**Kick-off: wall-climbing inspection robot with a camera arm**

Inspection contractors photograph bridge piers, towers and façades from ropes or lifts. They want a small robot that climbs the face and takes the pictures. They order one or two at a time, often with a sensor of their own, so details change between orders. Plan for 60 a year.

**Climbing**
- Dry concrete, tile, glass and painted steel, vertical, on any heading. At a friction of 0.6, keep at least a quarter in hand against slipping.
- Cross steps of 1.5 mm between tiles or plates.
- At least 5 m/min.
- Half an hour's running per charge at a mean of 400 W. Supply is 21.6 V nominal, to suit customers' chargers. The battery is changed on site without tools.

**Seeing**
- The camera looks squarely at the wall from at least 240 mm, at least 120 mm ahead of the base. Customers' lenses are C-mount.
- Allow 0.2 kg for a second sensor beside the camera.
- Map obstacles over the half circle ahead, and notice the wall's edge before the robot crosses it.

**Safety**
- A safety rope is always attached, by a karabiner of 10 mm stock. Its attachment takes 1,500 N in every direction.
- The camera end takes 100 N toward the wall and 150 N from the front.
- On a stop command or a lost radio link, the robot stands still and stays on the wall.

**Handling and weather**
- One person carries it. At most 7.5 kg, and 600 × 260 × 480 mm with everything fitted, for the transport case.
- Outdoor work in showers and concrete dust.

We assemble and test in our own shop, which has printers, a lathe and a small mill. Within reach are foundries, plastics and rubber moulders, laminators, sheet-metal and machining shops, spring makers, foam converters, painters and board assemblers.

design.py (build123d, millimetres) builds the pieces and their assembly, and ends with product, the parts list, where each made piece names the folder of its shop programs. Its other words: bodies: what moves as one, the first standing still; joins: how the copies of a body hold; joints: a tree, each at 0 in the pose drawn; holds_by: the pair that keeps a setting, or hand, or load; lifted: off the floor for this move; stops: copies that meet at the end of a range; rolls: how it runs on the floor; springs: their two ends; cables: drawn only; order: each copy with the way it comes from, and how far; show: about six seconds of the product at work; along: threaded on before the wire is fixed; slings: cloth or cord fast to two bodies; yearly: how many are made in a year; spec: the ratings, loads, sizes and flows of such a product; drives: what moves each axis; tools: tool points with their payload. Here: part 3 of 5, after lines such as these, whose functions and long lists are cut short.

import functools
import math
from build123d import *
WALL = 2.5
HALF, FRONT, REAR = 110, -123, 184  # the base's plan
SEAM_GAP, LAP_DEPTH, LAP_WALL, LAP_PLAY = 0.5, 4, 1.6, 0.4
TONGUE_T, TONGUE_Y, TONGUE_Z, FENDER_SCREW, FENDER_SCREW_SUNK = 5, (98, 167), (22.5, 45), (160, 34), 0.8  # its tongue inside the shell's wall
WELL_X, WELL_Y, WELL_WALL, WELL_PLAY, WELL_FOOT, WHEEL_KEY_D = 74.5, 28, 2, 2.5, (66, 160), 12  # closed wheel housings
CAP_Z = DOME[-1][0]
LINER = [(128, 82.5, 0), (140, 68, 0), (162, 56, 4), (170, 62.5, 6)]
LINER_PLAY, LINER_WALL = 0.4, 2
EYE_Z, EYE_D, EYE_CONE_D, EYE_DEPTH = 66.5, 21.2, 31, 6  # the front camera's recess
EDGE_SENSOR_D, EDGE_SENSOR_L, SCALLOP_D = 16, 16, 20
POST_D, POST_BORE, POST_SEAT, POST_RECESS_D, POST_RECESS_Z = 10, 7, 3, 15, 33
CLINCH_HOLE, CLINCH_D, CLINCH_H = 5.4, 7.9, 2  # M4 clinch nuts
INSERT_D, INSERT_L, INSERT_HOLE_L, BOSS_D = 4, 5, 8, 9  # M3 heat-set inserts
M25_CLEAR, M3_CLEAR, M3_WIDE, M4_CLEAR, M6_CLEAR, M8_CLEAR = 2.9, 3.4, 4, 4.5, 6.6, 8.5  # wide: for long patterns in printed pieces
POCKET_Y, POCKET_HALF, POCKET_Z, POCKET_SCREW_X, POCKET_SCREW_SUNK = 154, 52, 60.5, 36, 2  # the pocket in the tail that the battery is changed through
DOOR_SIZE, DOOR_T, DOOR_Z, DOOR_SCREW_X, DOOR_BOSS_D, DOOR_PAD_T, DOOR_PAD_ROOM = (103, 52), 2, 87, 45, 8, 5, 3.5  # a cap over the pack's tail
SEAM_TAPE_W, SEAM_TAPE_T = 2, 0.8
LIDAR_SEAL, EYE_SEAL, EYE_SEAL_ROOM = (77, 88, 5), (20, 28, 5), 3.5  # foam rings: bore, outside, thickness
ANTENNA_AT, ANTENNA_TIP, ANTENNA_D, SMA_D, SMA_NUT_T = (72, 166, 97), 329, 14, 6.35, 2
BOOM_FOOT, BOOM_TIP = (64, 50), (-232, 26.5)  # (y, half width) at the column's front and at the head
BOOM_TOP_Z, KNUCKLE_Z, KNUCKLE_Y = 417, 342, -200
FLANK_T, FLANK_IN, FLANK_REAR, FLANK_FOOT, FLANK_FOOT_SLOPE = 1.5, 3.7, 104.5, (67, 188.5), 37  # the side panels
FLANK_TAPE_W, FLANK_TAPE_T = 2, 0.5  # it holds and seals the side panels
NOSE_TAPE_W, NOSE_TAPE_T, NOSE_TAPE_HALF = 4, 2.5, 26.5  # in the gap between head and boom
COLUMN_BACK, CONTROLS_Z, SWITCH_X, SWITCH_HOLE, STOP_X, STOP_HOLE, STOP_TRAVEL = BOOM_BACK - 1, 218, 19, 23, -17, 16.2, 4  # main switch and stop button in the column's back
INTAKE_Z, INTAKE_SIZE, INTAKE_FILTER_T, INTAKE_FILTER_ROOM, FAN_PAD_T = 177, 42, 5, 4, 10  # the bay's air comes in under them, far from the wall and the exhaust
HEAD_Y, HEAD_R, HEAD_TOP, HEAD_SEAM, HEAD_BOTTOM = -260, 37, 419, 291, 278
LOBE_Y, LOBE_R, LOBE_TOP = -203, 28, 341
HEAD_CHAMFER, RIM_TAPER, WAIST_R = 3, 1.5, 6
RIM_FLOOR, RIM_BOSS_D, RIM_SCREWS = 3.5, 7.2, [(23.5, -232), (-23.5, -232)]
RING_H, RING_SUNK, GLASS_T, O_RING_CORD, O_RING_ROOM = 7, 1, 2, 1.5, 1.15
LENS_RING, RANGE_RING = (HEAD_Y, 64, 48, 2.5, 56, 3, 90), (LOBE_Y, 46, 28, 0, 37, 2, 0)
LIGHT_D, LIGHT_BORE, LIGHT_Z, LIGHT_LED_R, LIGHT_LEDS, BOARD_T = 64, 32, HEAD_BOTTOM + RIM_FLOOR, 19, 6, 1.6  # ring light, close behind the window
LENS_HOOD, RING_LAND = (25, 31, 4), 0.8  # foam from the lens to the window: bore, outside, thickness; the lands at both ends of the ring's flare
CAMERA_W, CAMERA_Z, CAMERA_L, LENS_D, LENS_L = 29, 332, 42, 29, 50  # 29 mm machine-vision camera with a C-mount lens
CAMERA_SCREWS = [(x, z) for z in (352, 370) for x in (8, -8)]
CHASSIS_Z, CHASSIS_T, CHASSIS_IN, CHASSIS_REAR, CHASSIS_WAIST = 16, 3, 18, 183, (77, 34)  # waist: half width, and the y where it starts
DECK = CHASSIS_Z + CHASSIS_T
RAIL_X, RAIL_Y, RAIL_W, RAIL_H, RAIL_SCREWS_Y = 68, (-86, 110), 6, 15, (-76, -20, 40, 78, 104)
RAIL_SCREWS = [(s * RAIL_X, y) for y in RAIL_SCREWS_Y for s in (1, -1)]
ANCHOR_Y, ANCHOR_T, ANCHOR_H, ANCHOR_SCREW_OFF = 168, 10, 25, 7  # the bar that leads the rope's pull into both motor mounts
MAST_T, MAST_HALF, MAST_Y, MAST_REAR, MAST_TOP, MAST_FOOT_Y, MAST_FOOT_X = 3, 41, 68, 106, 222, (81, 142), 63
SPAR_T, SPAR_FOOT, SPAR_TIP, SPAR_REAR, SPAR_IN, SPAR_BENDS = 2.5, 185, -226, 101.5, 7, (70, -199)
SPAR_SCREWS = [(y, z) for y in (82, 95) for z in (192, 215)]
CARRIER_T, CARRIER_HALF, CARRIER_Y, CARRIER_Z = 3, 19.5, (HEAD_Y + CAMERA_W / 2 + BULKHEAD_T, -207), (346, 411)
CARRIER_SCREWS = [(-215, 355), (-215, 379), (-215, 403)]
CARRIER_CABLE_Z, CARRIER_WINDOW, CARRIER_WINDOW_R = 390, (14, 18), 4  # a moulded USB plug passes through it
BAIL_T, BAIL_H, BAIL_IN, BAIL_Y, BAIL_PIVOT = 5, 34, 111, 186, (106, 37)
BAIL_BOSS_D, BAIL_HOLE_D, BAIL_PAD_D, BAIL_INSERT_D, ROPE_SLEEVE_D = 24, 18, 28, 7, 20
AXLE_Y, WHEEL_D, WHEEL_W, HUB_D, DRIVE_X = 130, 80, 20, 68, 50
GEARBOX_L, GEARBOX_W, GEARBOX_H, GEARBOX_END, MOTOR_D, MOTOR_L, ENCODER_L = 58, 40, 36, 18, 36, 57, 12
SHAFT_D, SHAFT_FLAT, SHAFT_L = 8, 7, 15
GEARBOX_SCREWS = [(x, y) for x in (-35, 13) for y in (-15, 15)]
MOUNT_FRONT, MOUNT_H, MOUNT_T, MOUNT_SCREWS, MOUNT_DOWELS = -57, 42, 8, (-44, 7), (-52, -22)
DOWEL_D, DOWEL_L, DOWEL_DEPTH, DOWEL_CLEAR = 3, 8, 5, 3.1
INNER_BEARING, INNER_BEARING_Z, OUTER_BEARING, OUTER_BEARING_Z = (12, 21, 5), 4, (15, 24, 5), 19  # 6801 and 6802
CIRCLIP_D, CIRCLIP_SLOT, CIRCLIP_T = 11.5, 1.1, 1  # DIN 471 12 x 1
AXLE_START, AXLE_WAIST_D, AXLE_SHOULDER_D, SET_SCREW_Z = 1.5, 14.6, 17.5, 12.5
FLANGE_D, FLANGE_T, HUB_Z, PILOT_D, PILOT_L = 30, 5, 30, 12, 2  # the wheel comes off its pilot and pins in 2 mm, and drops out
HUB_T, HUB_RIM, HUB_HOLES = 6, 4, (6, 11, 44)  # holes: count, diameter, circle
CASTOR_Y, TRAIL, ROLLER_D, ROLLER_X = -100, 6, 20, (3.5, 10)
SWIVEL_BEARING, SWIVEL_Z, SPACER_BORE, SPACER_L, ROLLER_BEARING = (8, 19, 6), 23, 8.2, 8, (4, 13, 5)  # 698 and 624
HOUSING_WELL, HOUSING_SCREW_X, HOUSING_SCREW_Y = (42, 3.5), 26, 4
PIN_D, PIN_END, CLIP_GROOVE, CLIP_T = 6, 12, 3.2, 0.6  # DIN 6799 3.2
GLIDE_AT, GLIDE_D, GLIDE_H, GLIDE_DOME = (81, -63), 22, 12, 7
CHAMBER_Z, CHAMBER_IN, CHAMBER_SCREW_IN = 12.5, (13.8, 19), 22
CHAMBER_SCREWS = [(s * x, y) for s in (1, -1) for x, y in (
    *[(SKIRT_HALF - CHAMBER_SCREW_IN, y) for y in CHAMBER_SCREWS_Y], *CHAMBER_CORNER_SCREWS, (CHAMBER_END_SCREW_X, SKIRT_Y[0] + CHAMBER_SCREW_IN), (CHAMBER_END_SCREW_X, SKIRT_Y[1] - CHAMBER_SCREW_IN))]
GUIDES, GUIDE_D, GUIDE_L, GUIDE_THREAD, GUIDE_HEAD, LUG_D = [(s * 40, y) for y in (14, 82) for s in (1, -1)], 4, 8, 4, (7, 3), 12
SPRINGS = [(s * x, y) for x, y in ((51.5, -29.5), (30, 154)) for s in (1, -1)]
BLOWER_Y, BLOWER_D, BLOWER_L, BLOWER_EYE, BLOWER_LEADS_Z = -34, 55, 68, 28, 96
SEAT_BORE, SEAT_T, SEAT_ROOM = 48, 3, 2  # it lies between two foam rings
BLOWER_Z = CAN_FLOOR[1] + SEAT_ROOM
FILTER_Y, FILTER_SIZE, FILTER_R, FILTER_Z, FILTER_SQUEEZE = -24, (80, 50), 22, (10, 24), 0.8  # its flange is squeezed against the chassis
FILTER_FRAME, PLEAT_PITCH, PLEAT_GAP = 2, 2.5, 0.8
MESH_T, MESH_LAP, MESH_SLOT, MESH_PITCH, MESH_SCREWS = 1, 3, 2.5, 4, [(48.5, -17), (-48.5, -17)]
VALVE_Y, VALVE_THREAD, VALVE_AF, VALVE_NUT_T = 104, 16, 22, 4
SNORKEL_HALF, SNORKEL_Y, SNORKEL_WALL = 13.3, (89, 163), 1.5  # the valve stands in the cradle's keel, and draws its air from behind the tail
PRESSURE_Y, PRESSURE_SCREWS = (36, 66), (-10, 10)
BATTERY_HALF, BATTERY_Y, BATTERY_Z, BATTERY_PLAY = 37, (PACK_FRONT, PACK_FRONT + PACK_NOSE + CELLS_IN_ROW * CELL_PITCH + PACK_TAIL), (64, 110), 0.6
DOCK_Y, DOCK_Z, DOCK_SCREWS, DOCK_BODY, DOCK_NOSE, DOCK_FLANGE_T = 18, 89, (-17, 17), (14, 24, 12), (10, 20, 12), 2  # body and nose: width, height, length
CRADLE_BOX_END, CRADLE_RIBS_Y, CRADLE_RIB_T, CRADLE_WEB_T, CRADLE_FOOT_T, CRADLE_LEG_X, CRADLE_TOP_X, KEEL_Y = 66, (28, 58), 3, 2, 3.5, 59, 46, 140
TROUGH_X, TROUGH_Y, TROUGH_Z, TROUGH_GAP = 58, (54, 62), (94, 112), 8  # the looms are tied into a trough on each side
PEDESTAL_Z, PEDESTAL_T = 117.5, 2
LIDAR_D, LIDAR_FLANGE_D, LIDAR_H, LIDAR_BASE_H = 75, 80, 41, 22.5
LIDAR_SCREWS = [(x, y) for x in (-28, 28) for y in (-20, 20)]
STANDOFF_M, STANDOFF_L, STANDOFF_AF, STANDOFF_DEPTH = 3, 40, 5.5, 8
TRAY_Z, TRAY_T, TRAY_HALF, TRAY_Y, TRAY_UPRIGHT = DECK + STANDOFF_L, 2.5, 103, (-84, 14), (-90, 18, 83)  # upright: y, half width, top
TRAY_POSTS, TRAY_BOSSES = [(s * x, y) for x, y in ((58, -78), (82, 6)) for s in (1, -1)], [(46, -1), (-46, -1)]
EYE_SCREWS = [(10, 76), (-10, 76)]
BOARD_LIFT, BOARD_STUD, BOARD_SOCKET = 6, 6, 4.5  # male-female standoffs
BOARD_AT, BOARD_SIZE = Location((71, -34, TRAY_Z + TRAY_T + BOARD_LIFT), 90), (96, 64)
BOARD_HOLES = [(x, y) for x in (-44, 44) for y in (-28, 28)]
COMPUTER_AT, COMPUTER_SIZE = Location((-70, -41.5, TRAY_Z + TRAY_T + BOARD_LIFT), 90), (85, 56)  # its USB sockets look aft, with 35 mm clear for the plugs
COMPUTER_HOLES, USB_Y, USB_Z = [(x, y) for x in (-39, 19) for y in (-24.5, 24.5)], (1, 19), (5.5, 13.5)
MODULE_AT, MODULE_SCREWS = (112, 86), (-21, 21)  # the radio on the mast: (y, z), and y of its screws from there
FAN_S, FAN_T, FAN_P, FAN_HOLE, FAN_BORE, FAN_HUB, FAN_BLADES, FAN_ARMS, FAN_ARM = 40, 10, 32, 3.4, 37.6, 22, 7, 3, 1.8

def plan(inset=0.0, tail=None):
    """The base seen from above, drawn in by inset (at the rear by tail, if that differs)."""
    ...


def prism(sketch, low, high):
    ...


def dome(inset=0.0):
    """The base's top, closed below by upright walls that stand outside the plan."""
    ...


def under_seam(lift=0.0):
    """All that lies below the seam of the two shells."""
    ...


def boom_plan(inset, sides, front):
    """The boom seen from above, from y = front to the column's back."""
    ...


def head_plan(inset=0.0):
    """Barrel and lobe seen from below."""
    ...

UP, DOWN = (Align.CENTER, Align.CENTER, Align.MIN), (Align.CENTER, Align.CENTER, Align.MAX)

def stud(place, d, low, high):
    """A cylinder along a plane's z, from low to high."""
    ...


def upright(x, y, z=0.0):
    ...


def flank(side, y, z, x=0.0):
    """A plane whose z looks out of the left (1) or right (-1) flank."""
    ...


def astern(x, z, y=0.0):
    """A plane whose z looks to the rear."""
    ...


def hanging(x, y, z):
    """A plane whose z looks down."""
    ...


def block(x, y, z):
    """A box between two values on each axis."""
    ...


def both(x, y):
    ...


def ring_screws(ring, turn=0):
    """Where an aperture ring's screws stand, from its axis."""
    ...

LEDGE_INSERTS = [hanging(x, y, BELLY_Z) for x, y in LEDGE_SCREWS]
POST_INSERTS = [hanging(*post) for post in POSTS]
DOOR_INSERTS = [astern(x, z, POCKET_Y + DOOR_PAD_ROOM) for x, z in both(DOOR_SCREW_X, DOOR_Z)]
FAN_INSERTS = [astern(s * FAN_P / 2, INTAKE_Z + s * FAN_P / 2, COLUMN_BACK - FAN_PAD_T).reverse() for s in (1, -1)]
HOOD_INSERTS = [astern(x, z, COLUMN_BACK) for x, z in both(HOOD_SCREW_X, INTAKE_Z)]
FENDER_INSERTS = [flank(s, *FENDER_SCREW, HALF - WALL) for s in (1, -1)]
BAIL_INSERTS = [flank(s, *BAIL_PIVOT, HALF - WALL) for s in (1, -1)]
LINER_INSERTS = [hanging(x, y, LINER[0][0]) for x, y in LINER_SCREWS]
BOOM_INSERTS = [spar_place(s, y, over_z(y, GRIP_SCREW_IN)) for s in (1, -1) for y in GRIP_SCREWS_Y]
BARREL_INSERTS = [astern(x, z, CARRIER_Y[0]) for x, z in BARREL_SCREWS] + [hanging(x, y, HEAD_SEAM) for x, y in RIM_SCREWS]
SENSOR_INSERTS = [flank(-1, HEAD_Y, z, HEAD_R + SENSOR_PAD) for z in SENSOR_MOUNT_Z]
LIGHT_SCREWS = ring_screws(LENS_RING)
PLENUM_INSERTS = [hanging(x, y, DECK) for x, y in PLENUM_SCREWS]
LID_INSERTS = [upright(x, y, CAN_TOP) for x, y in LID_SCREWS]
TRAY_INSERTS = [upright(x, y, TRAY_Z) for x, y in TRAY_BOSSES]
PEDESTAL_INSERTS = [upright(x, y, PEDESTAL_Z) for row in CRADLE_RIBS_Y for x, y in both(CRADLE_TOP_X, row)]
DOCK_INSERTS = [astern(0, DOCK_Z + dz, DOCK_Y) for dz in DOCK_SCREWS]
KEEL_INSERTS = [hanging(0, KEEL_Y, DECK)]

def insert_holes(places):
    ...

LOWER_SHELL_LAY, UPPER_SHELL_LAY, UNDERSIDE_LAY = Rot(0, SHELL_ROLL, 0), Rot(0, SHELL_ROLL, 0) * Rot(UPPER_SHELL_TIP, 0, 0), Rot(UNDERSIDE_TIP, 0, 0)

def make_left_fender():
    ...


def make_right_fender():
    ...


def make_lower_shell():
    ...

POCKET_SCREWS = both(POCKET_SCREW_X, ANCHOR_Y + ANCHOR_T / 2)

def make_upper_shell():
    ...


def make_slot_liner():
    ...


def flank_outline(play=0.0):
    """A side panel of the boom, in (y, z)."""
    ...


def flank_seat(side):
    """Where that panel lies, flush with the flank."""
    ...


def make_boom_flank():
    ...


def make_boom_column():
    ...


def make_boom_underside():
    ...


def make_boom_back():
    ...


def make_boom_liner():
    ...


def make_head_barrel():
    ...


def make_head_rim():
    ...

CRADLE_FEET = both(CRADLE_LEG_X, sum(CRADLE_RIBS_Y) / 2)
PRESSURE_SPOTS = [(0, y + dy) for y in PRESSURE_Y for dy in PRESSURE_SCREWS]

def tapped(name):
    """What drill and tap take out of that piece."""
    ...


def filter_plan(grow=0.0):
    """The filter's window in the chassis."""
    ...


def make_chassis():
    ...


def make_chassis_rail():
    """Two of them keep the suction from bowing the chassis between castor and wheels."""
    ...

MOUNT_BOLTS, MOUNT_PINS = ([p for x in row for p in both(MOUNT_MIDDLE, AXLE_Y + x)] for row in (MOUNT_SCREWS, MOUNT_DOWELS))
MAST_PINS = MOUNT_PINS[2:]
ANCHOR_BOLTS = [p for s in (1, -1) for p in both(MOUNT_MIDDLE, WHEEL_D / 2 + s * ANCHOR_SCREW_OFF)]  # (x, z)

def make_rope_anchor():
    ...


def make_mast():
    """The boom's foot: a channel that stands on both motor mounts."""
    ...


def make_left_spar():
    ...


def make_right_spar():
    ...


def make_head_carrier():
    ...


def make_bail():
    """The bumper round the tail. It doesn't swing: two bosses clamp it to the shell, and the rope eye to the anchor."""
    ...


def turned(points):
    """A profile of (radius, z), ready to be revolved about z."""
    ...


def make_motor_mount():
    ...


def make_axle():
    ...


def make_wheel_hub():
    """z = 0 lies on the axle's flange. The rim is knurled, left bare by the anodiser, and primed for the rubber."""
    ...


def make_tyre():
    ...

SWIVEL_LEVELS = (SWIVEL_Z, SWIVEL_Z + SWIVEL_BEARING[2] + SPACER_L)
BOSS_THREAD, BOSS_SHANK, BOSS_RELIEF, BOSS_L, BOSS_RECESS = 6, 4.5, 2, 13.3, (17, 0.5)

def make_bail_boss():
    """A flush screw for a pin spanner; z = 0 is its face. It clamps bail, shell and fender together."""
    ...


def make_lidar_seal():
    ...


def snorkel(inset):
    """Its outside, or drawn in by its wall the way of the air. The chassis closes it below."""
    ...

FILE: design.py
def make_battery_cradle():
    """A floor that runs between the mast's legs, a box at the front that holds the pack's nose and the dock, and a hollow keel: the relief valve's snorkel."""
    half, floor, roof = BATTERY_HALF + BATTERY_PLAY, BATTERY_Z[0], BATTERY_Z[1] + BATTERY_PLAY
    inner, outer = CRADLE_LEG_X - 5.5, CRADLE_LEG_X + BOSS_D / 2
    with BuildPart() as cradle:
        add(block((-BATTERY_HALF, BATTERY_HALF), (DOCK_Y, POCKET_Y - WALL - 0.5), (floor - WALL, floor)))
        add(block((-half - WALL, half + WALL), (DOCK_Y - WALL, CRADLE_BOX_END), (floor - WALL, roof + WALL)))
        with BuildSketch(*[Plane.XZ.offset(-y - CRADLE_RIB_T / 2) for y in CRADLE_RIBS_Y]):
            Polygon((inner, DECK), (outer, DECK), (outer, floor - 12), (CRADLE_TOP_X + 2, roof + WALL), (half, roof + WALL), (half, floor - WALL), (inner, floor - 14), align=None)
            mirror(about=Plane.YZ)
        extrude(amount=CRADLE_RIB_T, dir=(0, -1, 0))
        # webs between the ribs take the pack's pull in a fall
        with BuildSketch(Plane.XZ.offset(-CRADLE_RIBS_Y[0])):
            Polygon((inner, DECK), (inner + CRADLE_WEB_T, DECK), (inner + CRADLE_WEB_T, floor - 13), (half, floor), (half, floor - WALL), (inner, floor - 14), align=None)
            mirror(about=Plane.YZ)
        extrude(amount=CRADLE_RIBS_Y[1] - CRADLE_RIBS_Y[0], dir=(0, 1, 0))
        add([stud(place, BOSS_D, -INSERT_HOLE_L - 2, 0) for place in PEDESTAL_INSERTS + DOCK_INSERTS])
        add(snorkel(0))
        add(block((-SNORKEL_HALF, SNORKEL_HALF), (SNORKEL_Y[0], POCKET_Y - WALL - 0.5), (POCKET_Z - WALL - 1, floor)))
        add(snorkel(SNORKEL_WALL), mode=Mode.SUBTRACT)
        add(block((-SNORKEL_HALF, SNORKEL_HALF), (KEEL_Y - BOSS_D / 2, KEEL_Y + BOSS_D / 2), (DECK, DECK + INSERT_HOLE_L + 2)))
        for s in (1, -1):
            add(block((s * inner, s * outer), CRADLE_RIBS_Y, (DECK, DECK + CRADLE_FOOT_T)))
            add(block((s * half, s * TROUGH_X), TROUGH_Y, (TROUGH_Z[0], TROUGH_Z[0] + WALL)))
            add(block((s * TROUGH_X - TROUGH_GAP / 2 - WALL, s * TROUGH_X + TROUGH_GAP / 2 + WALL), TROUGH_Y, TROUGH_Z))
            add(block((s * TROUGH_X - TROUGH_GAP / 2, s * TROUGH_X + TROUGH_GAP / 2), TROUGH_Y, (TROUGH_Z[0] + WALL, TROUGH_Z[1])), mode=Mode.SUBTRACT)
        # the pack's room, with a lead-in at its mouth; it stops on two ribs
        add(block((-half, half), (DOCK_Y, CRADLE_BOX_END), (floor, roof)), mode=Mode.SUBTRACT)
        with BuildSketch(astern(0, (floor + roof) / 2 + 0.5, CRADLE_BOX_END)):
            Rectangle(2 * half + 2, roof - floor + 1)
        with BuildSketch(astern(0, (floor + roof) / 2, CRADLE_BOX_END - 3)):
            Rectangle(2 * half, roof - floor)
        loft(mode=Mode.SUBTRACT)
        add([block((x, x + math.copysign(WALL, x)), (DOCK_Y, BATTERY_Y[0]), (floor, roof)) for x in (24, -24)])
        with BuildSketch(astern(0, DOCK_Z, DOCK_Y)):
            Rectangle(DOCK_BODY[0] + 0.6, DOCK_BODY[1] + 0.6)
        extrude(amount=-INSERT_HOLE_L - 2, mode=Mode.SUBTRACT)
        # a window lets the bay's air at the pack
        with BuildSketch():
            with Locations((0, 43)):
                RectangleRounded(52, 34, 8)
        extrude(amount=PEDESTAL_Z, mode=Mode.SUBTRACT)
        add([stud(upright(x, y), M3_WIDE, DECK, DECK + CRADLE_FOOT_T) for x, y in CRADLE_FEET], mode=Mode.SUBTRACT)
        add(insert_holes(PEDESTAL_INSERTS + DOCK_INSERTS + KEEL_INSERTS), mode=Mode.SUBTRACT)
    return cradle.part

def ring_profile(ring):
    """Outside and inside of an aperture ring, each from the top down. The bore of a bezel flares, to let the light out."""
    _, outside, window, bezel, *_ = ring
    seat, bore = RING_H - GLASS_T - O_RING_ROOM, window / 2 - 3
    skin = [(outside / 2, RING_H), (outside / 2, 1), (outside / 2 - 1, 0)] + ([(window / 2 + 1, 0), (window / 2, -bezel)] if bezel else [])
    flare = [(bore, seat - RING_LAND), (window / 2 - RING_LAND, -bezel)] if bezel else [(bore, 0)]
    return skin, [(window / 2 + 0.3, RING_H), (window / 2 + 0.3, seat), (bore, seat), *flare]


def aperture_ring(ring, name):
    outside, inside = ring_profile(ring)
    with BuildPart() as piece:
        revolve(turned(outside + inside[::-1]), Axis.Z)
        add(tapped(name), mode=Mode.SUBTRACT)
    return piece.part


def make_lens_ring():
    return aperture_ring(LENS_RING, "Lens ring")


def make_rangefinder_ring():
    return aperture_ring(RANGE_RING, "Rangefinder ring")


def make_main_board():
    with BuildPart() as board:
        with BuildSketch():
            RectangleRounded(*BOARD_SIZE, 2)
            with Locations(*BOARD_HOLES):
                Circle(1.6, mode=Mode.SUBTRACT)
        extrude(amount=BOARD_T)
    return board.part


def make_ring_light():
    with BuildPart() as board:
        with BuildSketch():
            Circle(LIGHT_D / 2)
            Circle(LIGHT_BORE / 2, mode=Mode.SUBTRACT)
            with Locations(*LIGHT_SCREWS):
                Circle(1.6, mode=Mode.SUBTRACT)
        extrude(amount=BOARD_T)
    return board.part


# Standard parts

def hex_socket(across_flats, top, depth):
    with BuildSketch() as hexagon:
        RegularPolygon(across_flats / 2, 6, major_radius=False)
    return prism(hexagon.sketch, top - depth, top)


@functools.cache
def make_screw(d, length):
    """ISO 7380 button head."""
    head, high, key = {2.5: (4.7, 1.4, 1.5), 3: (5.7, 1.65, 2), 4: (7.6, 2.2, 2.5), 6: (10.5, 3.3, 4)}[d]
    with BuildPart() as screw:
        with BuildSketch(Plane.XZ):
            with BuildLine():
                Polyline((0.4 * d, high), (0, high), (0, -length), (0.4 * d, -length), (d / 2, 0.1 * d - length), (d / 2, 0), (head / 2, 0), (head / 2, 0.15 * high))
                RadiusArc((head / 2, 0.15 * high), (0.4 * d, high), -0.6 * head)
            make_face()
        revolve(axis=Axis.Z)
        add(hex_socket(key, high, 0.65 * high), mode=Mode.SUBTRACT)
    return screw.part


@functools.cache
def make_tube(bore, outside, length, start=0.0):
    """Washers, spacers, inserts and bearing rings."""
    with BuildPart() as tube:
        revolve(turned([(bore / 2, start), (outside / 2, start), (outside / 2, start + length), (bore / 2, start + length)]), Axis.Z)
    return tube.part


def make_bearing(bore, outside, width):
    """Its inner and its outer ring."""
    part = bore + 0.32 * (outside - bore)
    with BuildPart() as outer:
        revolve(turned([(part / 2 + 0.05, 0.3), (outside * 0.44, 0.3), (outside * 0.44, 0), (outside / 2, 0), (outside / 2, width), (outside * 0.44, width), (outside * 0.44, width - 0.3), (part / 2 + 0.05, width - 0.3)]), Axis.Z)
    return make_tube(bore, round(part, 1), width), outer.part


def make_set_screw():
    with BuildPart() as screw:
        revolve(turned([(0, 0), (0, -5), (1.9, -5), (2.5, -4.4), (2.5, 0)]), Axis.Z)
        add(hex_socket(2.5, 0, 2), mode=Mode.SUBTRACT)
    return screw.part


def make_guide_screw():
    """z = 0 is its shoulder."""
    (head, high), top = GUIDE_HEAD, GUIDE_L + GUIDE_HEAD[1]
    with BuildPart() as screw:
        revolve(turned([(0, -GUIDE_THREAD), (1.5, -GUIDE_THREAD), (1.5, 0), (GUIDE_D / 2, 0), (GUIDE_D / 2, GUIDE_L), (head / 2, GUIDE_L), (head / 2, top), (0, top)]), Axis.Z)
        add(hex_socket(2, top, high / 2), mode=Mode.SUBTRACT)
    return screw.part


def make_dowel(d, length):
    with BuildPart() as pin:
        Cylinder(d / 2, length, align=UP)
        chamfer(pin.edges().filter_by(GeomType.CIRCLE), 0.3)
    return pin.part


THUMB_SCREW_L, THUMB_SCREW_HEAD, THUMB_SCREW_K, THUMB_SCREW_H, THUMB_SCREW_COLLAR, THUMB_SCREW_N = 30, 12, 2.5, 7.5, 6, 34


def make_thumb_screw():
    with BuildPart() as screw:
        with Locations((0, 0, THUMB_SCREW_H)):
            Cylinder(THUMB_SCREW_HEAD / 2, THUMB_SCREW_K, align=DOWN)
        chamfer(screw.edges().filter_by(GeomType.CIRCLE), 0.3)
        with Locations((0, 0, THUMB_SCREW_H - THUMB_SCREW_K / 2)), PolarLocations(THUMB_SCREW_HEAD / 2, THUMB_SCREW_N):
            Box(0.6, 0.6, THUMB_SCREW_K, rotation=(0, 0, 45), mode=Mode.SUBTRACT)  # straight knurl
        Cylinder(THUMB_SCREW_COLLAR / 2, THUMB_SCREW_H - THUMB_SCREW_K, align=UP)
        Cylinder(1.5, THUMB_SCREW_L, align=DOWN)
        chamfer(screw.faces().sort_by(Axis.Z)[0].edges(), 0.3)
    return screw.part


def make_board_spacer(d, across_flats):
    with BuildPart() as spacer:
        with BuildSketch():
            RegularPolygon(across_flats / 2, 6, major_radius=False, rotation=30)
        extrude(amount=BOARD_LIFT)
        Cylinder(d / 2, BOARD_STUD, align=DOWN)
        add(stud(Plane.XY, d, BOARD_LIFT - BOARD_SOCKET, BOARD_LIFT), mode=Mode.SUBTRACT)
    return spacer.part


def make_standoff():
    up = (Align.CENTER, Align.CENTER, Align.MIN)
    with BuildPart() as standoff:
        Cylinder(0.59 * STANDOFF_AF, STANDOFF_L, align=up)
        chamfer(standoff.edges().filter_by(GeomType.CIRCLE), 0.08 * STANDOFF_AF)  # turned ends, which cut the hexagon's corners
        with BuildSketch():
            RegularPolygon(STANDOFF_AF / 2, 6, major_radius=False, rotation=30)
        extrude(amount=STANDOFF_L, mode=Mode.INTERSECT)
        with Locations((0, 0, 0), (0, 0, STANDOFF_L - STANDOFF_DEPTH)):
            Cylinder(STANDOFF_M / 2, STANDOFF_DEPTH, align=up, mode=Mode.SUBTRACT)  # threads, at their major diameter
    return standoff.part


def make_seam_tape():
    """Drawn unsqueezed, as it lies on the lower shell's edge."""
    squeeze = (SEAM_TAPE_T - SEAM_GAP) / 2
    with BuildPart() as tape:
        add(prism(plan(WALL - SEAM_TAPE_W) - plan(WALL), 0, CAP_Z))
        add(under_seam(SEAM_GAP + squeeze), mode=Mode.INTERSECT)
        add(under_seam(-squeeze), mode=Mode.SUBTRACT)
    return tape.part


def make_foot_tape():
    """On the upper shell, under the boom's foot; drawn unsqueezed."""
    squeeze = (SEAM_TAPE_T - SEAM_GAP) / 2
    with BuildSketch() as band:
        for inset, mode in ((WALL - SEAM_TAPE_W, Mode.ADD), (WALL, Mode.SUBTRACT)):
            add(boom_plan(inset, 0, BOOM_FOOT[0] + inset), mode=mode)
    with BuildPart() as tape:
        add(prism(band.sketch, LINER[0][0], CAP_Z + 1))
        add(dome().moved(Pos(0, 0, SEAM_GAP + squeeze)), mode=Mode.INTERSECT)
        add(dome().moved(Pos(0, 0, -squeeze)), mode=Mode.SUBTRACT)
    return tape.part


def make_flank_tape():
    with BuildPart() as tape:
        with BuildSketch():
            add(flank_outline())
            add(flank_outline(-FLANK_TAPE_W), mode=Mode.SUBTRACT)
        extrude(amount=FLANK_TAPE_T)
    return tape.part


def make_nose_tape():
    """A frame on the barrel's back, which the boom's band and side panels press into; drawn unsqueezed."""
    low, high = KNUCKLE_Z - 0.5, HEAD_TOP - HEAD_CHAMFER
    with BuildPart() as tape:
        with BuildSketch(upright(0, HEAD_Y, low)):
            Circle(HEAD_R + NOSE_TAPE_T)
            Circle(HEAD_R, mode=Mode.SUBTRACT)
            Rectangle(2 * NOSE_TAPE_HALF, 2 * HEAD_R, align=(Align.CENTER, Align.MIN), mode=Mode.INTERSECT)
        extrude(amount=high - low)
        add(block((NOSE_TAPE_W - NOSE_TAPE_HALF, NOSE_TAPE_HALF - NOSE_TAPE_W), (HEAD_Y, LOBE_Y), (low + NOSE_TAPE_W, high - NOSE_TAPE_W)), mode=Mode.SUBTRACT)
    return tape.part


def make_rim_tape():
    """On the head rim's shoulder; drawn unsqueezed."""
    with BuildPart() as tape:
        with BuildSketch(Plane.XY.offset(HEAD_SEAM - SEAM_GAP / 2)):
            add(head_plan(WALL - SEAM_TAPE_W))
            add(head_plan(WALL), mode=Mode.SUBTRACT)
            with Locations(*RIM_SCREWS):
                Circle(RIM_BOSS_D / 2, mode=Mode.SUBTRACT)
        extrude(amount=SEAM_TAPE_T / 2, both=True)
    return tape.part


def make_edge_strip():
    """Cut to length, and bent into the carrier's window once the camera's lead is through."""
    wall, lip = 0.8, 1
    with BuildPart() as strip:
        with BuildSketch(Plane.XY.offset(-wall)):
            RectangleRounded(*(size + 2 * lip for size in CARRIER_WINDOW), CARRIER_WINDOW_R + lip)
            RectangleRounded(*(size - 2 * wall for size in CARRIER_WINDOW), CARRIER_WINDOW_R - wall, mode=Mode.SUBTRACT)
        extrude(amount=CARRIER_T + 2 * wall)
        with BuildSketch():
            Rectangle(*(2 * size for size in CARRIER_WINDOW))
            RectangleRounded(*CARRIER_WINDOW, CARRIER_WINDOW_R, mode=Mode.SUBTRACT)
        extrude(amount=CARRIER_T, mode=Mode.SUBTRACT)
    return strip.part


def make_clinch_nut():
    with BuildPart() as nut:
        revolve(turned([(2, -0.9), (CLINCH_HOLE / 2, -0.9), (CLINCH_HOLE / 2, 0), (CLINCH_D / 2, 0), (CLINCH_D / 2, CLINCH_H), (2, CLINCH_H)]), Axis.Z)
    return nut.part


ROPE_BOLT_L, ROPE_BOLT_AF, ROPE_BOLT_H, SWIVEL_PIN, EYE_RING = 25, 22, 5, (12, 12), (14, 4, 24)  # pin: diameter, top; ring: radius, its wire's radius, height of its centre


def make_rope_eye_bolt():
    """z = 0 is its seat."""
    with BuildPart() as bolt:
        with BuildSketch():
            RegularPolygon(ROPE_BOLT_AF / 2, 6, major_radius=False)
        extrude(amount=ROPE_BOLT_H)
        add([stud(Plane.XY, 8, -ROPE_BOLT_L, 0), stud(Plane.XY, SWIVEL_PIN[0], 0, SWIVEL_PIN[1])])
    return bolt.part


def make_rope_eye():
    """It turns on its bolt, into the rope's direction."""
    radius, wire, height = EYE_RING
    with BuildPart() as eye:
        add(stud(Plane.XY, ROPE_BOLT_AF, ROPE_BOLT_H + 0.1, SWIVEL_PIN[1] + 2))
        with Locations(Location((0, 0, height), (90, 0, 0))):
            Torus(radius, wire)
        add(stud(Plane.XY, SWIVEL_PIN[0] + 0.1, 0, SWIVEL_PIN[1] + 0.1), mode=Mode.SUBTRACT)
    return eye.part


def make_circlip():
    with BuildPart() as ring:
        with BuildSketch():
            with Locations((0, 0.36)):
                Circle(7.19)
            with Locations(*both(3.3, -6.6)):
                Circle(1.7)
                Circle(0.85, mode=Mode.SUBTRACT)
            Circle(CIRCLIP_D / 2, mode=Mode.SUBTRACT)
            Rectangle(3.3, CIRCLIP_D, align=(Align.CENTER, Align.MAX), mode=Mode.SUBTRACT)
        extrude(amount=CIRCLIP_T)
    return ring.part


def make_e_clip():
    with BuildPart() as clip:
        with BuildSketch():
            Circle(3.5)
            Circle(CLIP_GROOVE / 2, mode=Mode.SUBTRACT)
            Rectangle(4, 2.7, align=(Align.MIN, Align.CENTER), mode=Mode.SUBTRACT)
        extrude(amount=CLIP_T)
    return clip.part


def make_o_ring(bore):
    with BuildPart() as ring:
        Torus((bore + O_RING_CORD) / 2, O_RING_CORD / 2)
    return ring.part


def make_window(ring):
    with BuildPart() as glass:
        Cylinder(ring[2] / 2, GLASS_T, align=DOWN)
    return glass.part


# Bought units

MOTOR_START = GEARBOX_END - GEARBOX_L
MOTOR_END = MOTOR_START - MOTOR_L - ENCODER_L


def make_gearmotor():
    can = Plane((0, 0, -GEARBOX_H / 2), z_dir=(1, 0, 0))
    with BuildPart() as unit:
        with BuildSketch():
            with Locations((GEARBOX_END - GEARBOX_L / 2, 0)):
                RectangleRounded(GEARBOX_L, GEARBOX_W, 3)
        extrude(amount=-GEARBOX_H)
        Cylinder(6.5, 1, align=UP)
        add(stud(can, MOTOR_D - 0.4, MOTOR_START - MOTOR_L, MOTOR_START))
        add(stud(can, MOTOR_D - 4, MOTOR_END, MOTOR_START - MOTOR_L))  # encoder
        add(stud(Plane.XY, SHAFT_D + 0.1, -GEARBOX_H, 1), mode=Mode.SUBTRACT)
        add([stud(upright(x, y), 4, -6, 0) for x, y in GEARBOX_SCREWS], mode=Mode.SUBTRACT)
    return unit.part


def make_gearmotor_shaft():
    with BuildPart() as shaft:
        add(stud(Plane.XY, SHAFT_D, -GEARBOX_H, SHAFT_L))
        chamfer(shaft.edges().filter_by(GeomType.CIRCLE), 0.4)
        add(block((SHAFT_FLAT - SHAFT_D / 2, SHAFT_D), (-SHAFT_D, SHAFT_D), (3, SHAFT_L)), mode=Mode.SUBTRACT)
    return shaft.part


def make_blower():
    """z = 0 is its inlet face. The air goes on through the motor's jacket, and leaves at the top."""
    r, core = BLOWER_D / 2, 16
    with BuildPart() as case:
        revolve(turned([(BLOWER_EYE / 2, 0), (r, 0), (r, BLOWER_L), (SEAT_BORE / 2, BLOWER_L), (SEAT_BORE / 2, 22), (r - 1.5, 20), (r - 1.5, 12), (BLOWER_EYE / 2, 3)]), Axis.Z)
        revolve(turned([(2.55, 21), (core, 21), (core, BLOWER_L), (0, BLOWER_L), (0, 50), (2.55, 50)]), Axis.Z)
        with BuildSketch(Plane.XY.offset(24)):
            with PolarLocations(core - 1, 6):
                Rectangle(r - core, 1.2, align=(Align.MIN, Align.CENTER))
        extrude(amount=BLOWER_L - 24)
    return case.part


def make_blower_rotor():
    with BuildPart() as rotor:
        revolve(turned([(0, 5), (4, 5), (8, 14), (19, 19), (19, 20), (2.5, 20), (2.5, 50), (0, 50)]), Axis.Z)
    return rotor.part


def make_inlet_filter_frame():
    """Its flange is drawn unsqueezed. The filter is changed from below."""
    with BuildPart() as frame:
        add([prism(filter_plan(MESH_LAP), FILTER_Z[0], CHASSIS_Z + FILTER_SQUEEZE), prism(filter_plan(-0.3), *FILTER_Z)])
        add(prism(filter_plan(-FILTER_FRAME), *FILTER_Z), mode=Mode.SUBTRACT)
    return frame.part


def make_inlet_filter():
    """The pleats: dust and water stay under them, and leave under the lip."""
    low, high = FILTER_Z
    count = int((FILTER_SIZE[0] - 4 * FILTER_FRAME) / PLEAT_PITCH)
    with BuildPart() as pack:
        add(prism(filter_plan(-FILTER_FRAME), low, high))
        for shift, z in ((-PLEAT_PITCH / 4, low), (PLEAT_PITCH / 4, low + 1)):
            with BuildSketch(Plane.XY.offset(z)):
                with Locations((shift, FILTER_Y)), GridLocations(PLEAT_PITCH, 1, count, 1):
                    Rectangle(PLEAT_GAP, FILTER_SIZE[1])
                add(filter_plan(-FILTER_FRAME - 0.5), mode=Mode.INTERSECT)
            extrude(amount=high - low - 1, mode=Mode.SUBTRACT)
    return pack.part


def make_relief_valve():
    """z = 0 is its sealing face."""
    with BuildPart() as valve:
        with BuildSketch():
            RegularPolygon(VALVE_AF / 2, 6, major_radius=False, rotation=30)
        extrude(amount=6)
        add([stud(Plane.XY, VALVE_AF - 1, 6, 30), stud(Plane.XY, VALVE_THREAD, -8, 0)])
        add([stud(Plane.XY, 12, -8, 10), stud(Plane.XY, 14, 24, 30)], mode=Mode.SUBTRACT)
    return valve.part


def make_fan_frame():
    """z = 0 is its outlet."""
    with BuildPart() as frame:
        with BuildSketch():
            RectangleRounded(FAN_S, FAN_S, 2.5)
            Circle(FAN_BORE / 2, mode=Mode.SUBTRACT)
            with GridLocations(FAN_P, FAN_P, 2, 2):
                Circle(FAN_HOLE / 2, mode=Mode.SUBTRACT)
        extrude(amount=FAN_T)
        with BuildSketch():
            Circle(FAN_HUB / 2)
            with PolarLocations(0, FAN_ARMS, -90):
                Rectangle(FAN_BORE / 2 + 0.5, 3.4, align=(Align.MIN, Align.CENTER))
        extrude(amount=FAN_ARM)
    return frame.part


def make_fan_rotor():
    low, high = FAN_ARM + 0.4, FAN_T - 0.5
    with BuildPart() as rotor:
        add(stud(Plane.XY, FAN_HUB, low, high))
        with Locations((0, 0, (low + high) / 2)), PolarLocations((FAN_BORE + FAN_HUB) / 4 - 1.5, FAN_BLADES):
            Box((FAN_BORE - FAN_HUB) / 2 + 1, 9, 0.7, rotation=(40, 0, 0))
    return rotor.part


def make_lidar_base():
    with BuildPart() as base:
        Cylinder(LIDAR_FLANGE_D / 2, LIDAR_BASE_H, align=UP)
        chamfer(base.edges().group_by(Axis.Z)[-1], 1)
        add(stud(Plane.XY, 30.1, LIDAR_BASE_H - 8, LIDAR_BASE_H), mode=Mode.SUBTRACT)
        add([stud(upright(x, y), 3, 0, 5) for x, y in LIDAR_SCREWS], mode=Mode.SUBTRACT)
    return base.part


def make_lidar_rotor():
    with BuildPart() as rotor:
        add(stud(Plane.XY, LIDAR_D, LIDAR_BASE_H + 0.5, LIDAR_H))
        chamfer(rotor.edges().group_by(Axis.Z)[-1], 1)
        add(stud(Plane.XY, 30, LIDAR_BASE_H - 8, LIDAR_H))
        for turn, d in ((-76, 7), (-106, 5)):  # receiver and laser
            add(stud(Plane((0, 0, LIDAR_H - 6), z_dir=(math.cos(math.radians(turn)), math.sin(math.radians(turn)), 0)), d, LIDAR_D / 2 - 4, LIDAR_D), mode=Mode.SUBTRACT)
    return rotor.part


EYE_FRONT = TRAY_UPRIGHT[0] - FRONT - EYE_DEPTH + 1
EYE_BODY = EYE_FRONT - 2 - EYE_SEAL_ROOM


def make_front_camera():
    """z = 0 is its back; the M12 lens looks along z."""
    with BuildPart() as camera:
        with BuildSketch():
            RectangleRounded(30, 30, 3)
        extrude(amount=EYE_BODY)
        revolve(turned([(0, EYE_BODY), (10, EYE_BODY), (10, EYE_FRONT - 0.5), (9.5, EYE_FRONT), (8, EYE_FRONT), (7.6, EYE_FRONT - 1), (6, EYE_FRONT - 1), (5, EYE_FRONT - 2.2), (2.5, EYE_FRONT - 1.5), (0, EYE_FRONT - 1.3)]), Axis.Z)
        add([stud(upright(x, z - EYE_Z), 3, 0, 5) for x, z in EYE_SCREWS], mode=Mode.SUBTRACT)
    return camera.part


def make_edge_sensor():
    with BuildPart() as sensor:
        Cylinder(EDGE_SENSOR_D / 2, EDGE_SENSOR_L, align=DOWN)
        Cylinder(EDGE_SENSOR_D / 2 - 1, 0.6, align=DOWN, mode=Mode.SUBTRACT)
    return sensor.part


def make_inspection_camera():
    """z = 0 is the C-mount's flange; the lens hangs under it."""
    with BuildPart() as camera:
        with BuildSketch():
            RectangleRounded(CAMERA_W, CAMERA_W, 2)
        extrude(amount=CAMERA_L)
        Cylinder(12.7, 4, align=UP, mode=Mode.SUBTRACT)
        add([stud(astern(x, z - CAMERA_Z, CAMERA_W / 2), 3, -4.5, 0) for x, z in CAMERA_SCREWS], mode=Mode.SUBTRACT)
    return camera.part


def make_inspection_lens():
    r = LENS_D / 2
    with BuildPart() as lens:
        revolve(turned([(0, 3.5), (12.7, 3.5), (12.7, 0), (r - 0.5, 0), (r - 0.5, -10), (r, -10), (r, -20), (r - 1, -20), (r - 1, -26), (r, -26), (r, -LENS_L), (r - 2, -LENS_L), (r - 4, 3 - LENS_L), (0, 2 - LENS_L)]), Axis.Z)
    return lens.part


def make_rangefinder():
    with BuildPart() as unit:
        with BuildSketch():
            SlotOverall(RANGE_RING[4] + 7, 9)
            Circle(14)
            with Locations(*ring_screws(RANGE_RING)):
                Circle(M3_CLEAR / 2, mode=Mode.SUBTRACT)
        extrude(amount=2)
        Box(25, 18, 34, align=UP)
        with Locations((5.5, 0), (-5.5, 0)):
            Cylinder(4, 2, align=UP, mode=Mode.SUBTRACT)
    return unit.part


def make_battery():
    width, height, length = DOCK_NOSE
    with BuildPart() as pack:
        add(block((-BATTERY_HALF, BATTERY_HALF), BATTERY_Y, BATTERY_Z))
        fillet(pack.edges().filter_by(Axis.Y), 3)
        chamfer(pack.faces().sort_by(Axis.Y)[0].edges(), 1)
        with BuildSketch(astern(0, DOCK_Z, DOCK_Y + DOCK_FLANGE_T)):
            Rectangle(width + 0.2, height + 0.2)
        extrude(amount=length + 0.5, mode=Mode.SUBTRACT)
        # the grip that it is drawn out by
        with BuildSketch(astern(0, sum(BATTERY_Z) / 2, BATTERY_Y[1])):
            with Locations(*both(11, 0)):
                RectangleRounded(16, 24, 4)
        extrude(amount=-6, mode=Mode.SUBTRACT)
    return pack.part


def make_battery_dock():
    """z = 0 is its flange's back; the nose looks along z."""
    with BuildPart() as dock:
        with BuildSketch():
            RectangleRounded(DOCK_BODY[0], 2 * DOCK_SCREWS[1] + 7, 2)
            with Locations(*[(0, y) for y in DOCK_SCREWS]):
                Circle(M3_CLEAR / 2, mode=Mode.SUBTRACT)
        extrude(amount=DOCK_FLANGE_T)
        Box(*DOCK_BODY, align=DOWN)
        with Locations((0, 0, DOCK_FLANGE_T)):
            Box(*DOCK_NOSE, align=UP)
        chamfer(dock.edges().group_by(Axis.Z)[-1], 1.5)
    return dock.part


def make_computer():
    with BuildPart() as computer:
        with BuildSketch():
            RectangleRounded(*COMPUTER_SIZE, 3)
            with Locations(*COMPUTER_HOLES):
                Circle(M25_CLEAR / 2, mode=Mode.SUBTRACT)
        extrude(amount=BOARD_T)
        add(block((-30, 10), (-18, 12), (BOARD_T, 4)))
        add([block((x, x + 1.5), (-18, 12), (4, 12)) for x in range(-30, 10, 4)])  # heat sink
        add(block((-34, 14), (22, 27), (BOARD_T, 10)))  # pin header
        add([block((26, COMPUTER_SIZE[0] / 2), (y - 7, y + 7), (BOARD_T, 17)) for y in USB_Y])
    return computer.part


def make_module():
    """The radio: a flat case with two ears."""
    with BuildPart() as module:
        with BuildSketch():
            RectangleRounded(MODULE_SCREWS[1] * 2 + 8, 28, 3)
            with Locations(*[(x, 0) for x in MODULE_SCREWS]):
                Circle(M3_CLEAR / 2, mode=Mode.SUBTRACT)
        extrude(amount=3)
        Box(MODULE_SCREWS[1] * 2 - 8, 28, 9, align=UP)
    return module.part


def make_pressure_sensor():
    with BuildPart() as sensor:
        with BuildSketch():
            RectangleRounded(10, PRESSURE_SCREWS[1] * 2 + 8, 2)
            with Locations(*[(0, y) for y in PRESSURE_SCREWS]):
                Circle(M3_CLEAR / 2, mode=Mode.SUBTRACT)
        extrude(amount=3)
        Box(10, 12, 8, align=UP)
        Cylinder(1.5, 3, align=DOWN)  # its port reaches through the chamber's roof
    return sensor.part


def make_switch_body():
    r = SWITCH_HOLE / 2 - 0.15
    with BuildPart() as body:
        Cylinder(13, 2.2, align=UP)
        fillet(body.edges().group_by(Axis.Z)[-1], 1.1)
        Cylinder(r, 17, align=DOWN)
        with BuildSketch(Plane.XZ):
            Polygon((r - 1, -16), (r - 0.2, -16), (r + 0.9, -WALL - 0.9), (r + 0.1, -WALL), (r - 1, -WALL), align=None)
            mirror(about=Plane.YZ)
        extrude(amount=2.5, both=True)  # sprung wings
        Sphere(9.8, mode=Mode.SUBTRACT)
        with Locations((0, -3.5, -16.5), (0, 3.5, -16.5)):
            Box(6.3, 0.8, 8.5, align=DOWN)
    return body.part


def make_switch_rocker():
    with BuildPart() as rocker:
        Sphere(9.6)
        with Locations(Location((0, 0, 0), (10, 0, 0))):
            with Locations((0, 0, -4.8)):
                Box(20, 20, 10, align=DOWN, mode=Mode.SUBTRACT)
            for side, align in ((1, Align.MIN), (-1, Align.MAX)):
                with Locations(Location((0, 0, 2), (side * 10, 0, 0))):
                    Box(30, 30, 20, align=(Align.CENTER, align, Align.MIN), mode=Mode.SUBTRACT)
    return rocker.part


STOP_D, STOP_COLLAR, STOP_COLLAR_H, STOP_HEAD, STOP_HEAD_H, STOP_RISE, STOP_PANEL, STOP_NUT_H, STOP_BODY_L, STOP_DEEP = 16, 20, 5, 30, 14, 27, 2, 4, 9.5, 28
STOP_BLOCK_W, STOP_BLOCK_L, STOP_TABS_APART, STOP_TAB_L = 8.8, 17.8, 13.3, 6


def make_stop_body():
    """z = 0 is the panel's front."""
    with BuildPart() as body:
        Cylinder(STOP_COLLAR / 2, STOP_COLLAR_H, align=UP)
        fillet(body.edges().group_by(Axis.Z)[-1], 1.2)
        Cylinder(STOP_D / 2, STOP_BODY_L, align=DOWN)
        with Locations((0, 0, STOP_COLLAR_H)):
            Cylinder(0.41 * STOP_D + 0.15, 2 * STOP_TRAVEL + 2, mode=Mode.SUBTRACT)  # the head's stem slides here
    return body.part


def make_stop_head():
    with BuildPart() as head:
        add(stud(Plane.XY, STOP_HEAD, STOP_RISE - STOP_HEAD_H, STOP_RISE))
        fillet(head.edges().group_by(Axis.Z)[-1], STOP_HEAD_H / 2)
        fillet(head.edges().group_by(Axis.Z)[0], 1.5)
        add(stud(Plane.XY, 0.82 * STOP_D, STOP_COLLAR_H - 0.8, STOP_RISE - STOP_HEAD_H))
    return head.part


def make_stop_nut():
    with BuildPart() as nut:
        with BuildSketch(Plane.XY.offset(-STOP_PANEL - STOP_NUT_H)):
            Circle(STOP_COLLAR / 2)
            with PolarLocations(STOP_COLLAR / 2, 12):
                Circle(1, mode=Mode.SUBTRACT)
            Circle(STOP_D / 2, mode=Mode.SUBTRACT)
        extrude(amount=STOP_NUT_H)
    return nut.part


def make_stop_contacts():
    with BuildPart() as contacts:
        with BuildSketch(Plane.XY.offset(-STOP_BODY_L)):
            RectangleRounded(STOP_COLLAR, STOP_COLLAR, 2)
        extrude(amount=-6)
        with Locations((0, 0, -STOP_DEEP)):
            with GridLocations(STOP_BLOCK_W, 0, 2, 1):
                Box(STOP_BLOCK_W - 0.3, STOP_BLOCK_L, STOP_DEEP - STOP_BODY_L - 6, align=UP)
            with GridLocations(STOP_BLOCK_W, STOP_TABS_APART, 2, 2):
                Box(2.8, 0.5, STOP_TAB_L, align=DOWN)  # solder tabs
    return contacts.part


def make_panel_nut(d, across_flats, thickness):
    with BuildPart() as nut:
        with BuildSketch():
            RegularPolygon(across_flats / 2, 6, major_radius=False)
            Circle(d / 2, mode=Mode.SUBTRACT)
        extrude(amount=thickness)
    return nut.part


def make_antenna_jack():
    with BuildPart() as jack:
        revolve(turned([(0, -WALL - 8), (2, -WALL - 8), (2, -WALL - 2), (4.5, -WALL - 2), (4.5, -WALL), (SMA_D / 2, -WALL), (SMA_D / 2, 8), (0, 8)]), Axis.Z)
    return jack.part


def make_antenna():
    r, length, hinge = ANTENNA_D / 2, ANTENNA_TIP - ANTENNA_AT[2] - SMA_NUT_T, 21
    with BuildPart() as antenna:
        with BuildSketch(Plane.XZ):
            with BuildLine():
                Polyline((4.4, 156), (4, length - 16.6), (3.7, length - 16.3), (4, length - 16), (4, length - 3))
                RadiusArc((4, length - 3), (1, length), -3)
                Polyline((1, length), (0, length), (0, 7), (SMA_D / 2, 7), (SMA_D / 2, 0), (r, 0), (r, 13), (r - 0.5, 13.5), (r, 14), (r + 0.3, 114))
                Spline((r + 0.3, 114), (4.4, 156), tangents=((0, 1), (-0.01, 1)))
            make_face()
        revolve(axis=Axis.Z)
        add(block((-3.5, 3.5), (-r - 1, 1.8 - r), (hinge - 6, hinge + 14)), mode=Mode.SUBTRACT)  # the slot of its hinge
        add([stud(flank(s, 0, hinge), 2.5, r - 0.6, r + 1) for s in (1, -1)], mode=Mode.SUBTRACT)
    return antenna.part


# Places

SIDES = (1, -1)
DRIVES = [flank(s, AXLE_Y, WHEEL_D / 2, DRIVE_X).location for s in SIDES]
WHEEL_PLACES = [drive * Pos(0, 0, HUB_Z) for drive in DRIVES]
CASTOR = Pos(0, CASTOR_Y, 0)
ROLLER_SIDES = [flank(s, CASTOR_Y - TRAIL, ROLLER_D / 2).location for s in SIDES]
BLOWER = Pos(0, BLOWER_Y, BLOWER_Z)
INTAKE = astern(0, INTAKE_Z, COLUMN_BACK).location
FAN = INTAKE * Pos(0, 0, -FAN_PAD_T - FAN_T)
LIDAR_Z = PEDESTAL_Z + PEDESTAL_T
DOOR = astern(0, DOOR_Z, POCKET_Y + DOOR_PAD_ROOM).location
SWITCH_AT, STOP_AT = (astern(x, CONTROLS_Z, COLUMN_BACK).location for x in (SWITCH_X, STOP_X))
ROPE_EYE = astern(0, BAIL_PIVOT[1], BAIL_Y + BAIL_T).location
RING_PLACES = [Pos(0, ring[0], HEAD_BOTTOM + RING_SUNK - RING_H) for ring in (LENS_RING, RANGE_RING)]
# The inserts, by the piece that they are set in
INSERTS = {"Lower shell": LEDGE_INSERTS, "Upper shell": POST_INSERTS + DOOR_INSERTS, "Left fender": FENDER_INSERTS[:1], "Right fender": FENDER_INSERTS[1:],
           "Slot liner": LINER_INSERTS, "Boom liner": BOOM_INSERTS, "Boom column": FAN_INSERTS + HOOD_INSERTS, "Head barrel": BARREL_INSERTS + SENSOR_INSERTS,
           "Blower housing": PLENUM_INSERTS + LID_INSERTS + TRAY_INSERTS, "Battery cradle": PEDESTAL_INSERTS + DOCK_INSERTS + KEEL_INSERTS}


def over(places, height):
    return [place.offset(height).location for place in places]


# The screws, by what they fasten: thread, length, and the place of each head
# Every thread in metal gets thread lock, also set screws, guide screws, bail bosses and rope eye; only three names say so
SCREWS = {
    "Gearbox screw": (4, 12, [drive * Pos(x, y, MOUNT_T) for drive in DRIVES for x, y in GEARBOX_SCREWS]),
    "Thread-locked wheel screw": (6, 12, [place * Pos(0, 0, HUB_T) for place in WHEEL_PLACES]),
    "Thread-locked mount screw": (4, 10, [hanging(x, y, CHASSIS_Z).location for x, y in MOUNT_BOLTS]),
    "Thread-locked mast screw": (4, 10, [Pos(x, y, DECK + MOUNT_H + MAST_T) for x, y in MOUNT_BOLTS]),
    "Anchor screw": (4, 20, [astern(x, z, ANCHOR_Y + ANCHOR_T).location for x, z in ANCHOR_BOLTS]),
    "Rail screw": (3, 18, [Pos(x, y, DECK + RAIL_H) for x, y in RAIL_SCREWS]),

    "Glide screw": (4, 10, [Pos(x, y, DECK) for x, y in both(*GLIDE_AT)]),
    "Spar screw": (4, 8, [flank(s, y, z, MAST_HALF + SPAR_T).location for s in SIDES for y, z in SPAR_SCREWS]),
    "Swivel screw": (4, 8, [CASTOR * Pos(0, 0, SWIVEL_LEVELS[1] + SWIVEL_BEARING[2] + 1)]),
    "Castor screw": (3, 8, [hanging(x, y, CHASSIS_Z).location for x, y in both(HOUSING_SCREW_X, CASTOR_Y + HOUSING_SCREW_Y)]),
    "Chamber screw": (3, 6, [hanging(x, y, CHAMBER_Z).location for x, y in CHAMBER_SCREWS]),
    "Spring seat screw": (3, 4, [hanging(x, y, CHASSIS_Z).location for x, y in SPRINGS]),  # its head centres the spring's upper end
    "Mesh screw": (3, 4, [hanging(x, y, FILTER_Z[0] - MESH_T).location for x, y in MESH_SCREWS]),
    "Plenum screw": (3, 8, over(PLENUM_INSERTS, CHASSIS_T)),
    "Blower lid screw": (3, 8, over(LID_INSERTS, WALL)),
    "Pressure sensor screw": (3, 6, [Pos(x, y, DECK + 3) for x, y in PRESSURE_SPOTS]),
    "Module screw": (3, 6, [flank(-1, MODULE_AT[0] + y, MODULE_AT[1], MAST_HALF + 3).location for y in MODULE_SCREWS]),
    "Fan screw": (3, 16, over(FAN_INSERTS, FAN_T)),
    "Hood screw": (3, 8, over(HOOD_INSERTS, WALL)),
    "Standoff screw": (3, 8, [hanging(x, y, CHASSIS_Z).location for x, y in TRAY_POSTS]),
    "Tray screw": (3, 8, [Pos(x, y, TRAY_Z + TRAY_T) for x, y in TRAY_POSTS + TRAY_BOSSES]),
    "Front camera screw": (3, 6, [astern(x, z, TRAY_UPRIGHT[0] + TRAY_T).location for x, z in EYE_SCREWS]),
    "Board screw": (3, 5, [BOARD_AT * Pos(x, y, BOARD_T) for x, y in BOARD_HOLES]),
    "Computer screw": (2.5, 5, [COMPUTER_AT * Pos(x, y, BOARD_T) for x, y in COMPUTER_HOLES]),
    "Cradle screw": (3, 6, [Pos(x, y, DECK + CRADLE_FOOT_T) for x, y in CRADLE_FEET]),
    "Keel screw": (3, 8, over(KEEL_INSERTS, CHASSIS_T)),
    "Dock screw": (3, 6, over(DOCK_INSERTS, DOCK_FLANGE_T)),
    "Pedestal screw": (3, 6, over(PEDESTAL_INSERTS, PEDESTAL_T)),
    "Lidar screw": (3, 6, [hanging(x, y, PEDESTAL_Z).location for x, y in LIDAR_SCREWS]),
    "Ledge screw": (3, 8, over(LEDGE_INSERTS, CHASSIS_T)),
    "Wheel housing screw": (3, 6, [Pos(x, y, DECK + 3) for x, y in both(*WELL_FOOT)]),
    "Fender screw": (3, 6, over(FENDER_INSERTS, WALL - FENDER_SCREW_SUNK)),
    "Post screw": (3, 8, over(POST_INSERTS, POST_SEAT)),
    "Liner screw": (3, 8, over(LINER_INSERTS, WALL)),
    "Pocket screw": (3, 12, [Pos(x, y, POCKET_Z - POCKET_SCREW_SUNK) for x, y in POCKET_SCREWS]),
    "Boom screw": (3, 8, over(BOOM_INSERTS, SPAR_T)),
    "Carrier screw": (3, 6, [flank(s, y, z, CARRIER_HALF + SPAR_T).location for s in SIDES for y, z in CARRIER_SCREWS]),
    "Camera screw": (3, 8, [astern(x, z, CARRIER_Y[0] + CARRIER_T).location for x, z in CAMERA_SCREWS]),
    "Barrel screw": (3, 8, over(BARREL_INSERTS[:2], CARRIER_T)),
    "Rim screw": (3, 18, over(BARREL_INSERTS[2:], HEAD_SEAM - HEAD_BOTTOM)),
    "Sensor mount screw": (3, 5, over(SENSOR_INSERTS, 0)),  # they keep the dust out until a second sensor is fitted
    "Lens ring screw": (3, 8, [Pos(x, HEAD_Y + y, LIGHT_Z + BOARD_T) for x, y in LIGHT_SCREWS]),  # they hold the ring light too
    "Rangefinder screw": (3, 8, [Pos(x, LOBE_Y + y, HEAD_BOTTOM + RIM_FLOOR + 2) for x, y in ring_screws(RANGE_RING)]),
}


def screws(name):
    d, length, places = SCREWS[name]
    return [place * make_screw(d, length) for place in places]


if __name__ == "__main__":
    mount, gearmotor, shaft, axle, hub, tyre = make_motor_mount(), make_gearmotor(), make_gearmotor_shaft(), make_axle(), make_wheel_hub(), make_tyre()
    wheel_inner, wheel_outer = make_bearing(*OUTER_BEARING)
    axle_inner, axle_outer = make_bearing(*INNER_BEARING)
    swivel_inner, swivel_outer = make_bearing(*SWIVEL_BEARING)
    roller_inner, roller_outer = make_bearing(*ROLLER_BEARING)
    assembly = Compound(children=[
        Location() * make_chassis(),  # Chassis-1
        *[Pos(s * RAIL_X, 0, DECK) * make_chassis_rail() for s in SIDES],  # Chassis rail
        LOWER_SHELL_LAY.inverse() * make_lower_shell(),  # Lower shell-1
        Location() * make_left_fender(),  # Left fender-1
        Location() * make_right_fender(),  # Right fender-1
        UPPER_SHELL_LAY.inverse() * make_upper_shell(),  # Upper shell-1
        Location() * make_seam_tape(),  # Seam tape-1
        Location() * make_slot_liner(),  # Slot liner-1
        Pos(0, 0, LINER[1][0] - LINER_WALL - LIDAR_SEAL[2]) * make_lidar_seal(),  # Lidar seal-1
        Location() * make_boom_column(),  # Boom column-1
        UNDERSIDE_LAY.inverse() * make_boom_underside(),  # Boom underside-1
        Location() * make_boom_back(),  # Boom back-1
        *[flank_seat(s).location * make_boom_flank() for s in SIDES],  # Boom flank
        *[flank_seat(s).offset(-FLANK_TAPE_T if s > 0 else FLANK_T).location * make_flank_tape() for s in SIDES],  # Flank tape
        Location() * make_foot_tape(),  # Foot tape-1
        Location() * make_nose_tape(),  # Nose tape-1
        Location() * make_rim_tape(),  # Rim tape-1
        Location() * make_boom_liner(),  # Boom liner-1
        Location() * make_head_barrel(),  # Head barrel-1
        Location() * make_head_rim(),  # Head rim-1
        Location() * make_mast(),  # Mast-1
        Location() * make_left_spar(),  # Left spar-1
        Location() * make_right_spar(),  # Right spar-1
        Location() * make_head_carrier(),  # Head carrier-1
        astern(0, CARRIER_CABLE_Z, CARRIER_Y[0]).location * make_edge_strip(),  # Carrier grommet-1
        Location() * make_bail(),  # Bail-1
        *[flank(s, *BAIL_PIVOT, BAIL_IN + BAIL_T).location * make_bail_boss() for s in SIDES],  # Bail boss
        ROPE_EYE * make_rope_eye(),  # Rope eye-1
        ROPE_EYE * make_rope_eye_bolt(),  # Rope eye bolt-1
        astern(0, BAIL_PIVOT[1], ANCHOR_Y + ANCHOR_T).location * make_tube(8.4, ROPE_SLEEVE_D, BAIL_Y - ANCHOR_Y - ANCHOR_T),  # Rope eye sleeve-1
        Location() * make_rope_anchor(),  # Rope anchor-1
        *[place * make_tube(BOSS_THREAD, BAIL_INSERT_D, TONGUE_T, -TONGUE_T) for place in over(BAIL_INSERTS, 0)],  # Bail insert
        *[flank(s, y, z, MAST_HALF - MAST_T).location * Rot(180, 0, 0) * make_clinch_nut() for s in SIDES for y, z in SPAR_SCREWS],  # Mast clinch nut
        *[Pos(x, y, DECK + DOWEL_DEPTH - DOWEL_L) * make_dowel(DOWEL_D, DOWEL_L) for x, y in MOUNT_PINS],  # Mount dowel
        *[Pos(x, y, DECK + MOUNT_H - DOWEL_DEPTH) * make_dowel(DOWEL_D, DOWEL_L) for x, y in MAST_PINS],  # Mast dowel
        *[drive * mount for drive in DRIVES],  # Motor mount
        *[drive * gearmotor for drive in DRIVES],  # Gearmotor
        *[drive * shaft for drive in DRIVES],  # Gearmotor shaft
        *[drive * axle for drive in DRIVES],  # Axle
        *[drive * Plane((SHAFT_FLAT - SHAFT_D / 2 + 5, 0, SET_SCREW_Z), z_dir=(1, 0, 0)).location * make_set_screw() for drive in DRIVES],  # Set screw
        *[drive * Pos(0, 0, OUTER_BEARING_Z) * wheel_inner for drive in DRIVES],  # Wheel bearing inner ring
        *[drive * Pos(0, 0, OUTER_BEARING_Z) * wheel_outer for drive in DRIVES],  # Wheel bearing outer ring
        *[drive * Pos(0, 0, INNER_BEARING_Z) * axle_inner for drive in DRIVES],  # Axle bearing inner ring
        *[drive * Pos(0, 0, INNER_BEARING_Z) * axle_outer for drive in DRIVES],  # Axle bearing outer ring
        *[drive * Pos(0, 0, INNER_BEARING_Z - CIRCLIP_T) * make_circlip() for drive in DRIVES],  # Circlip
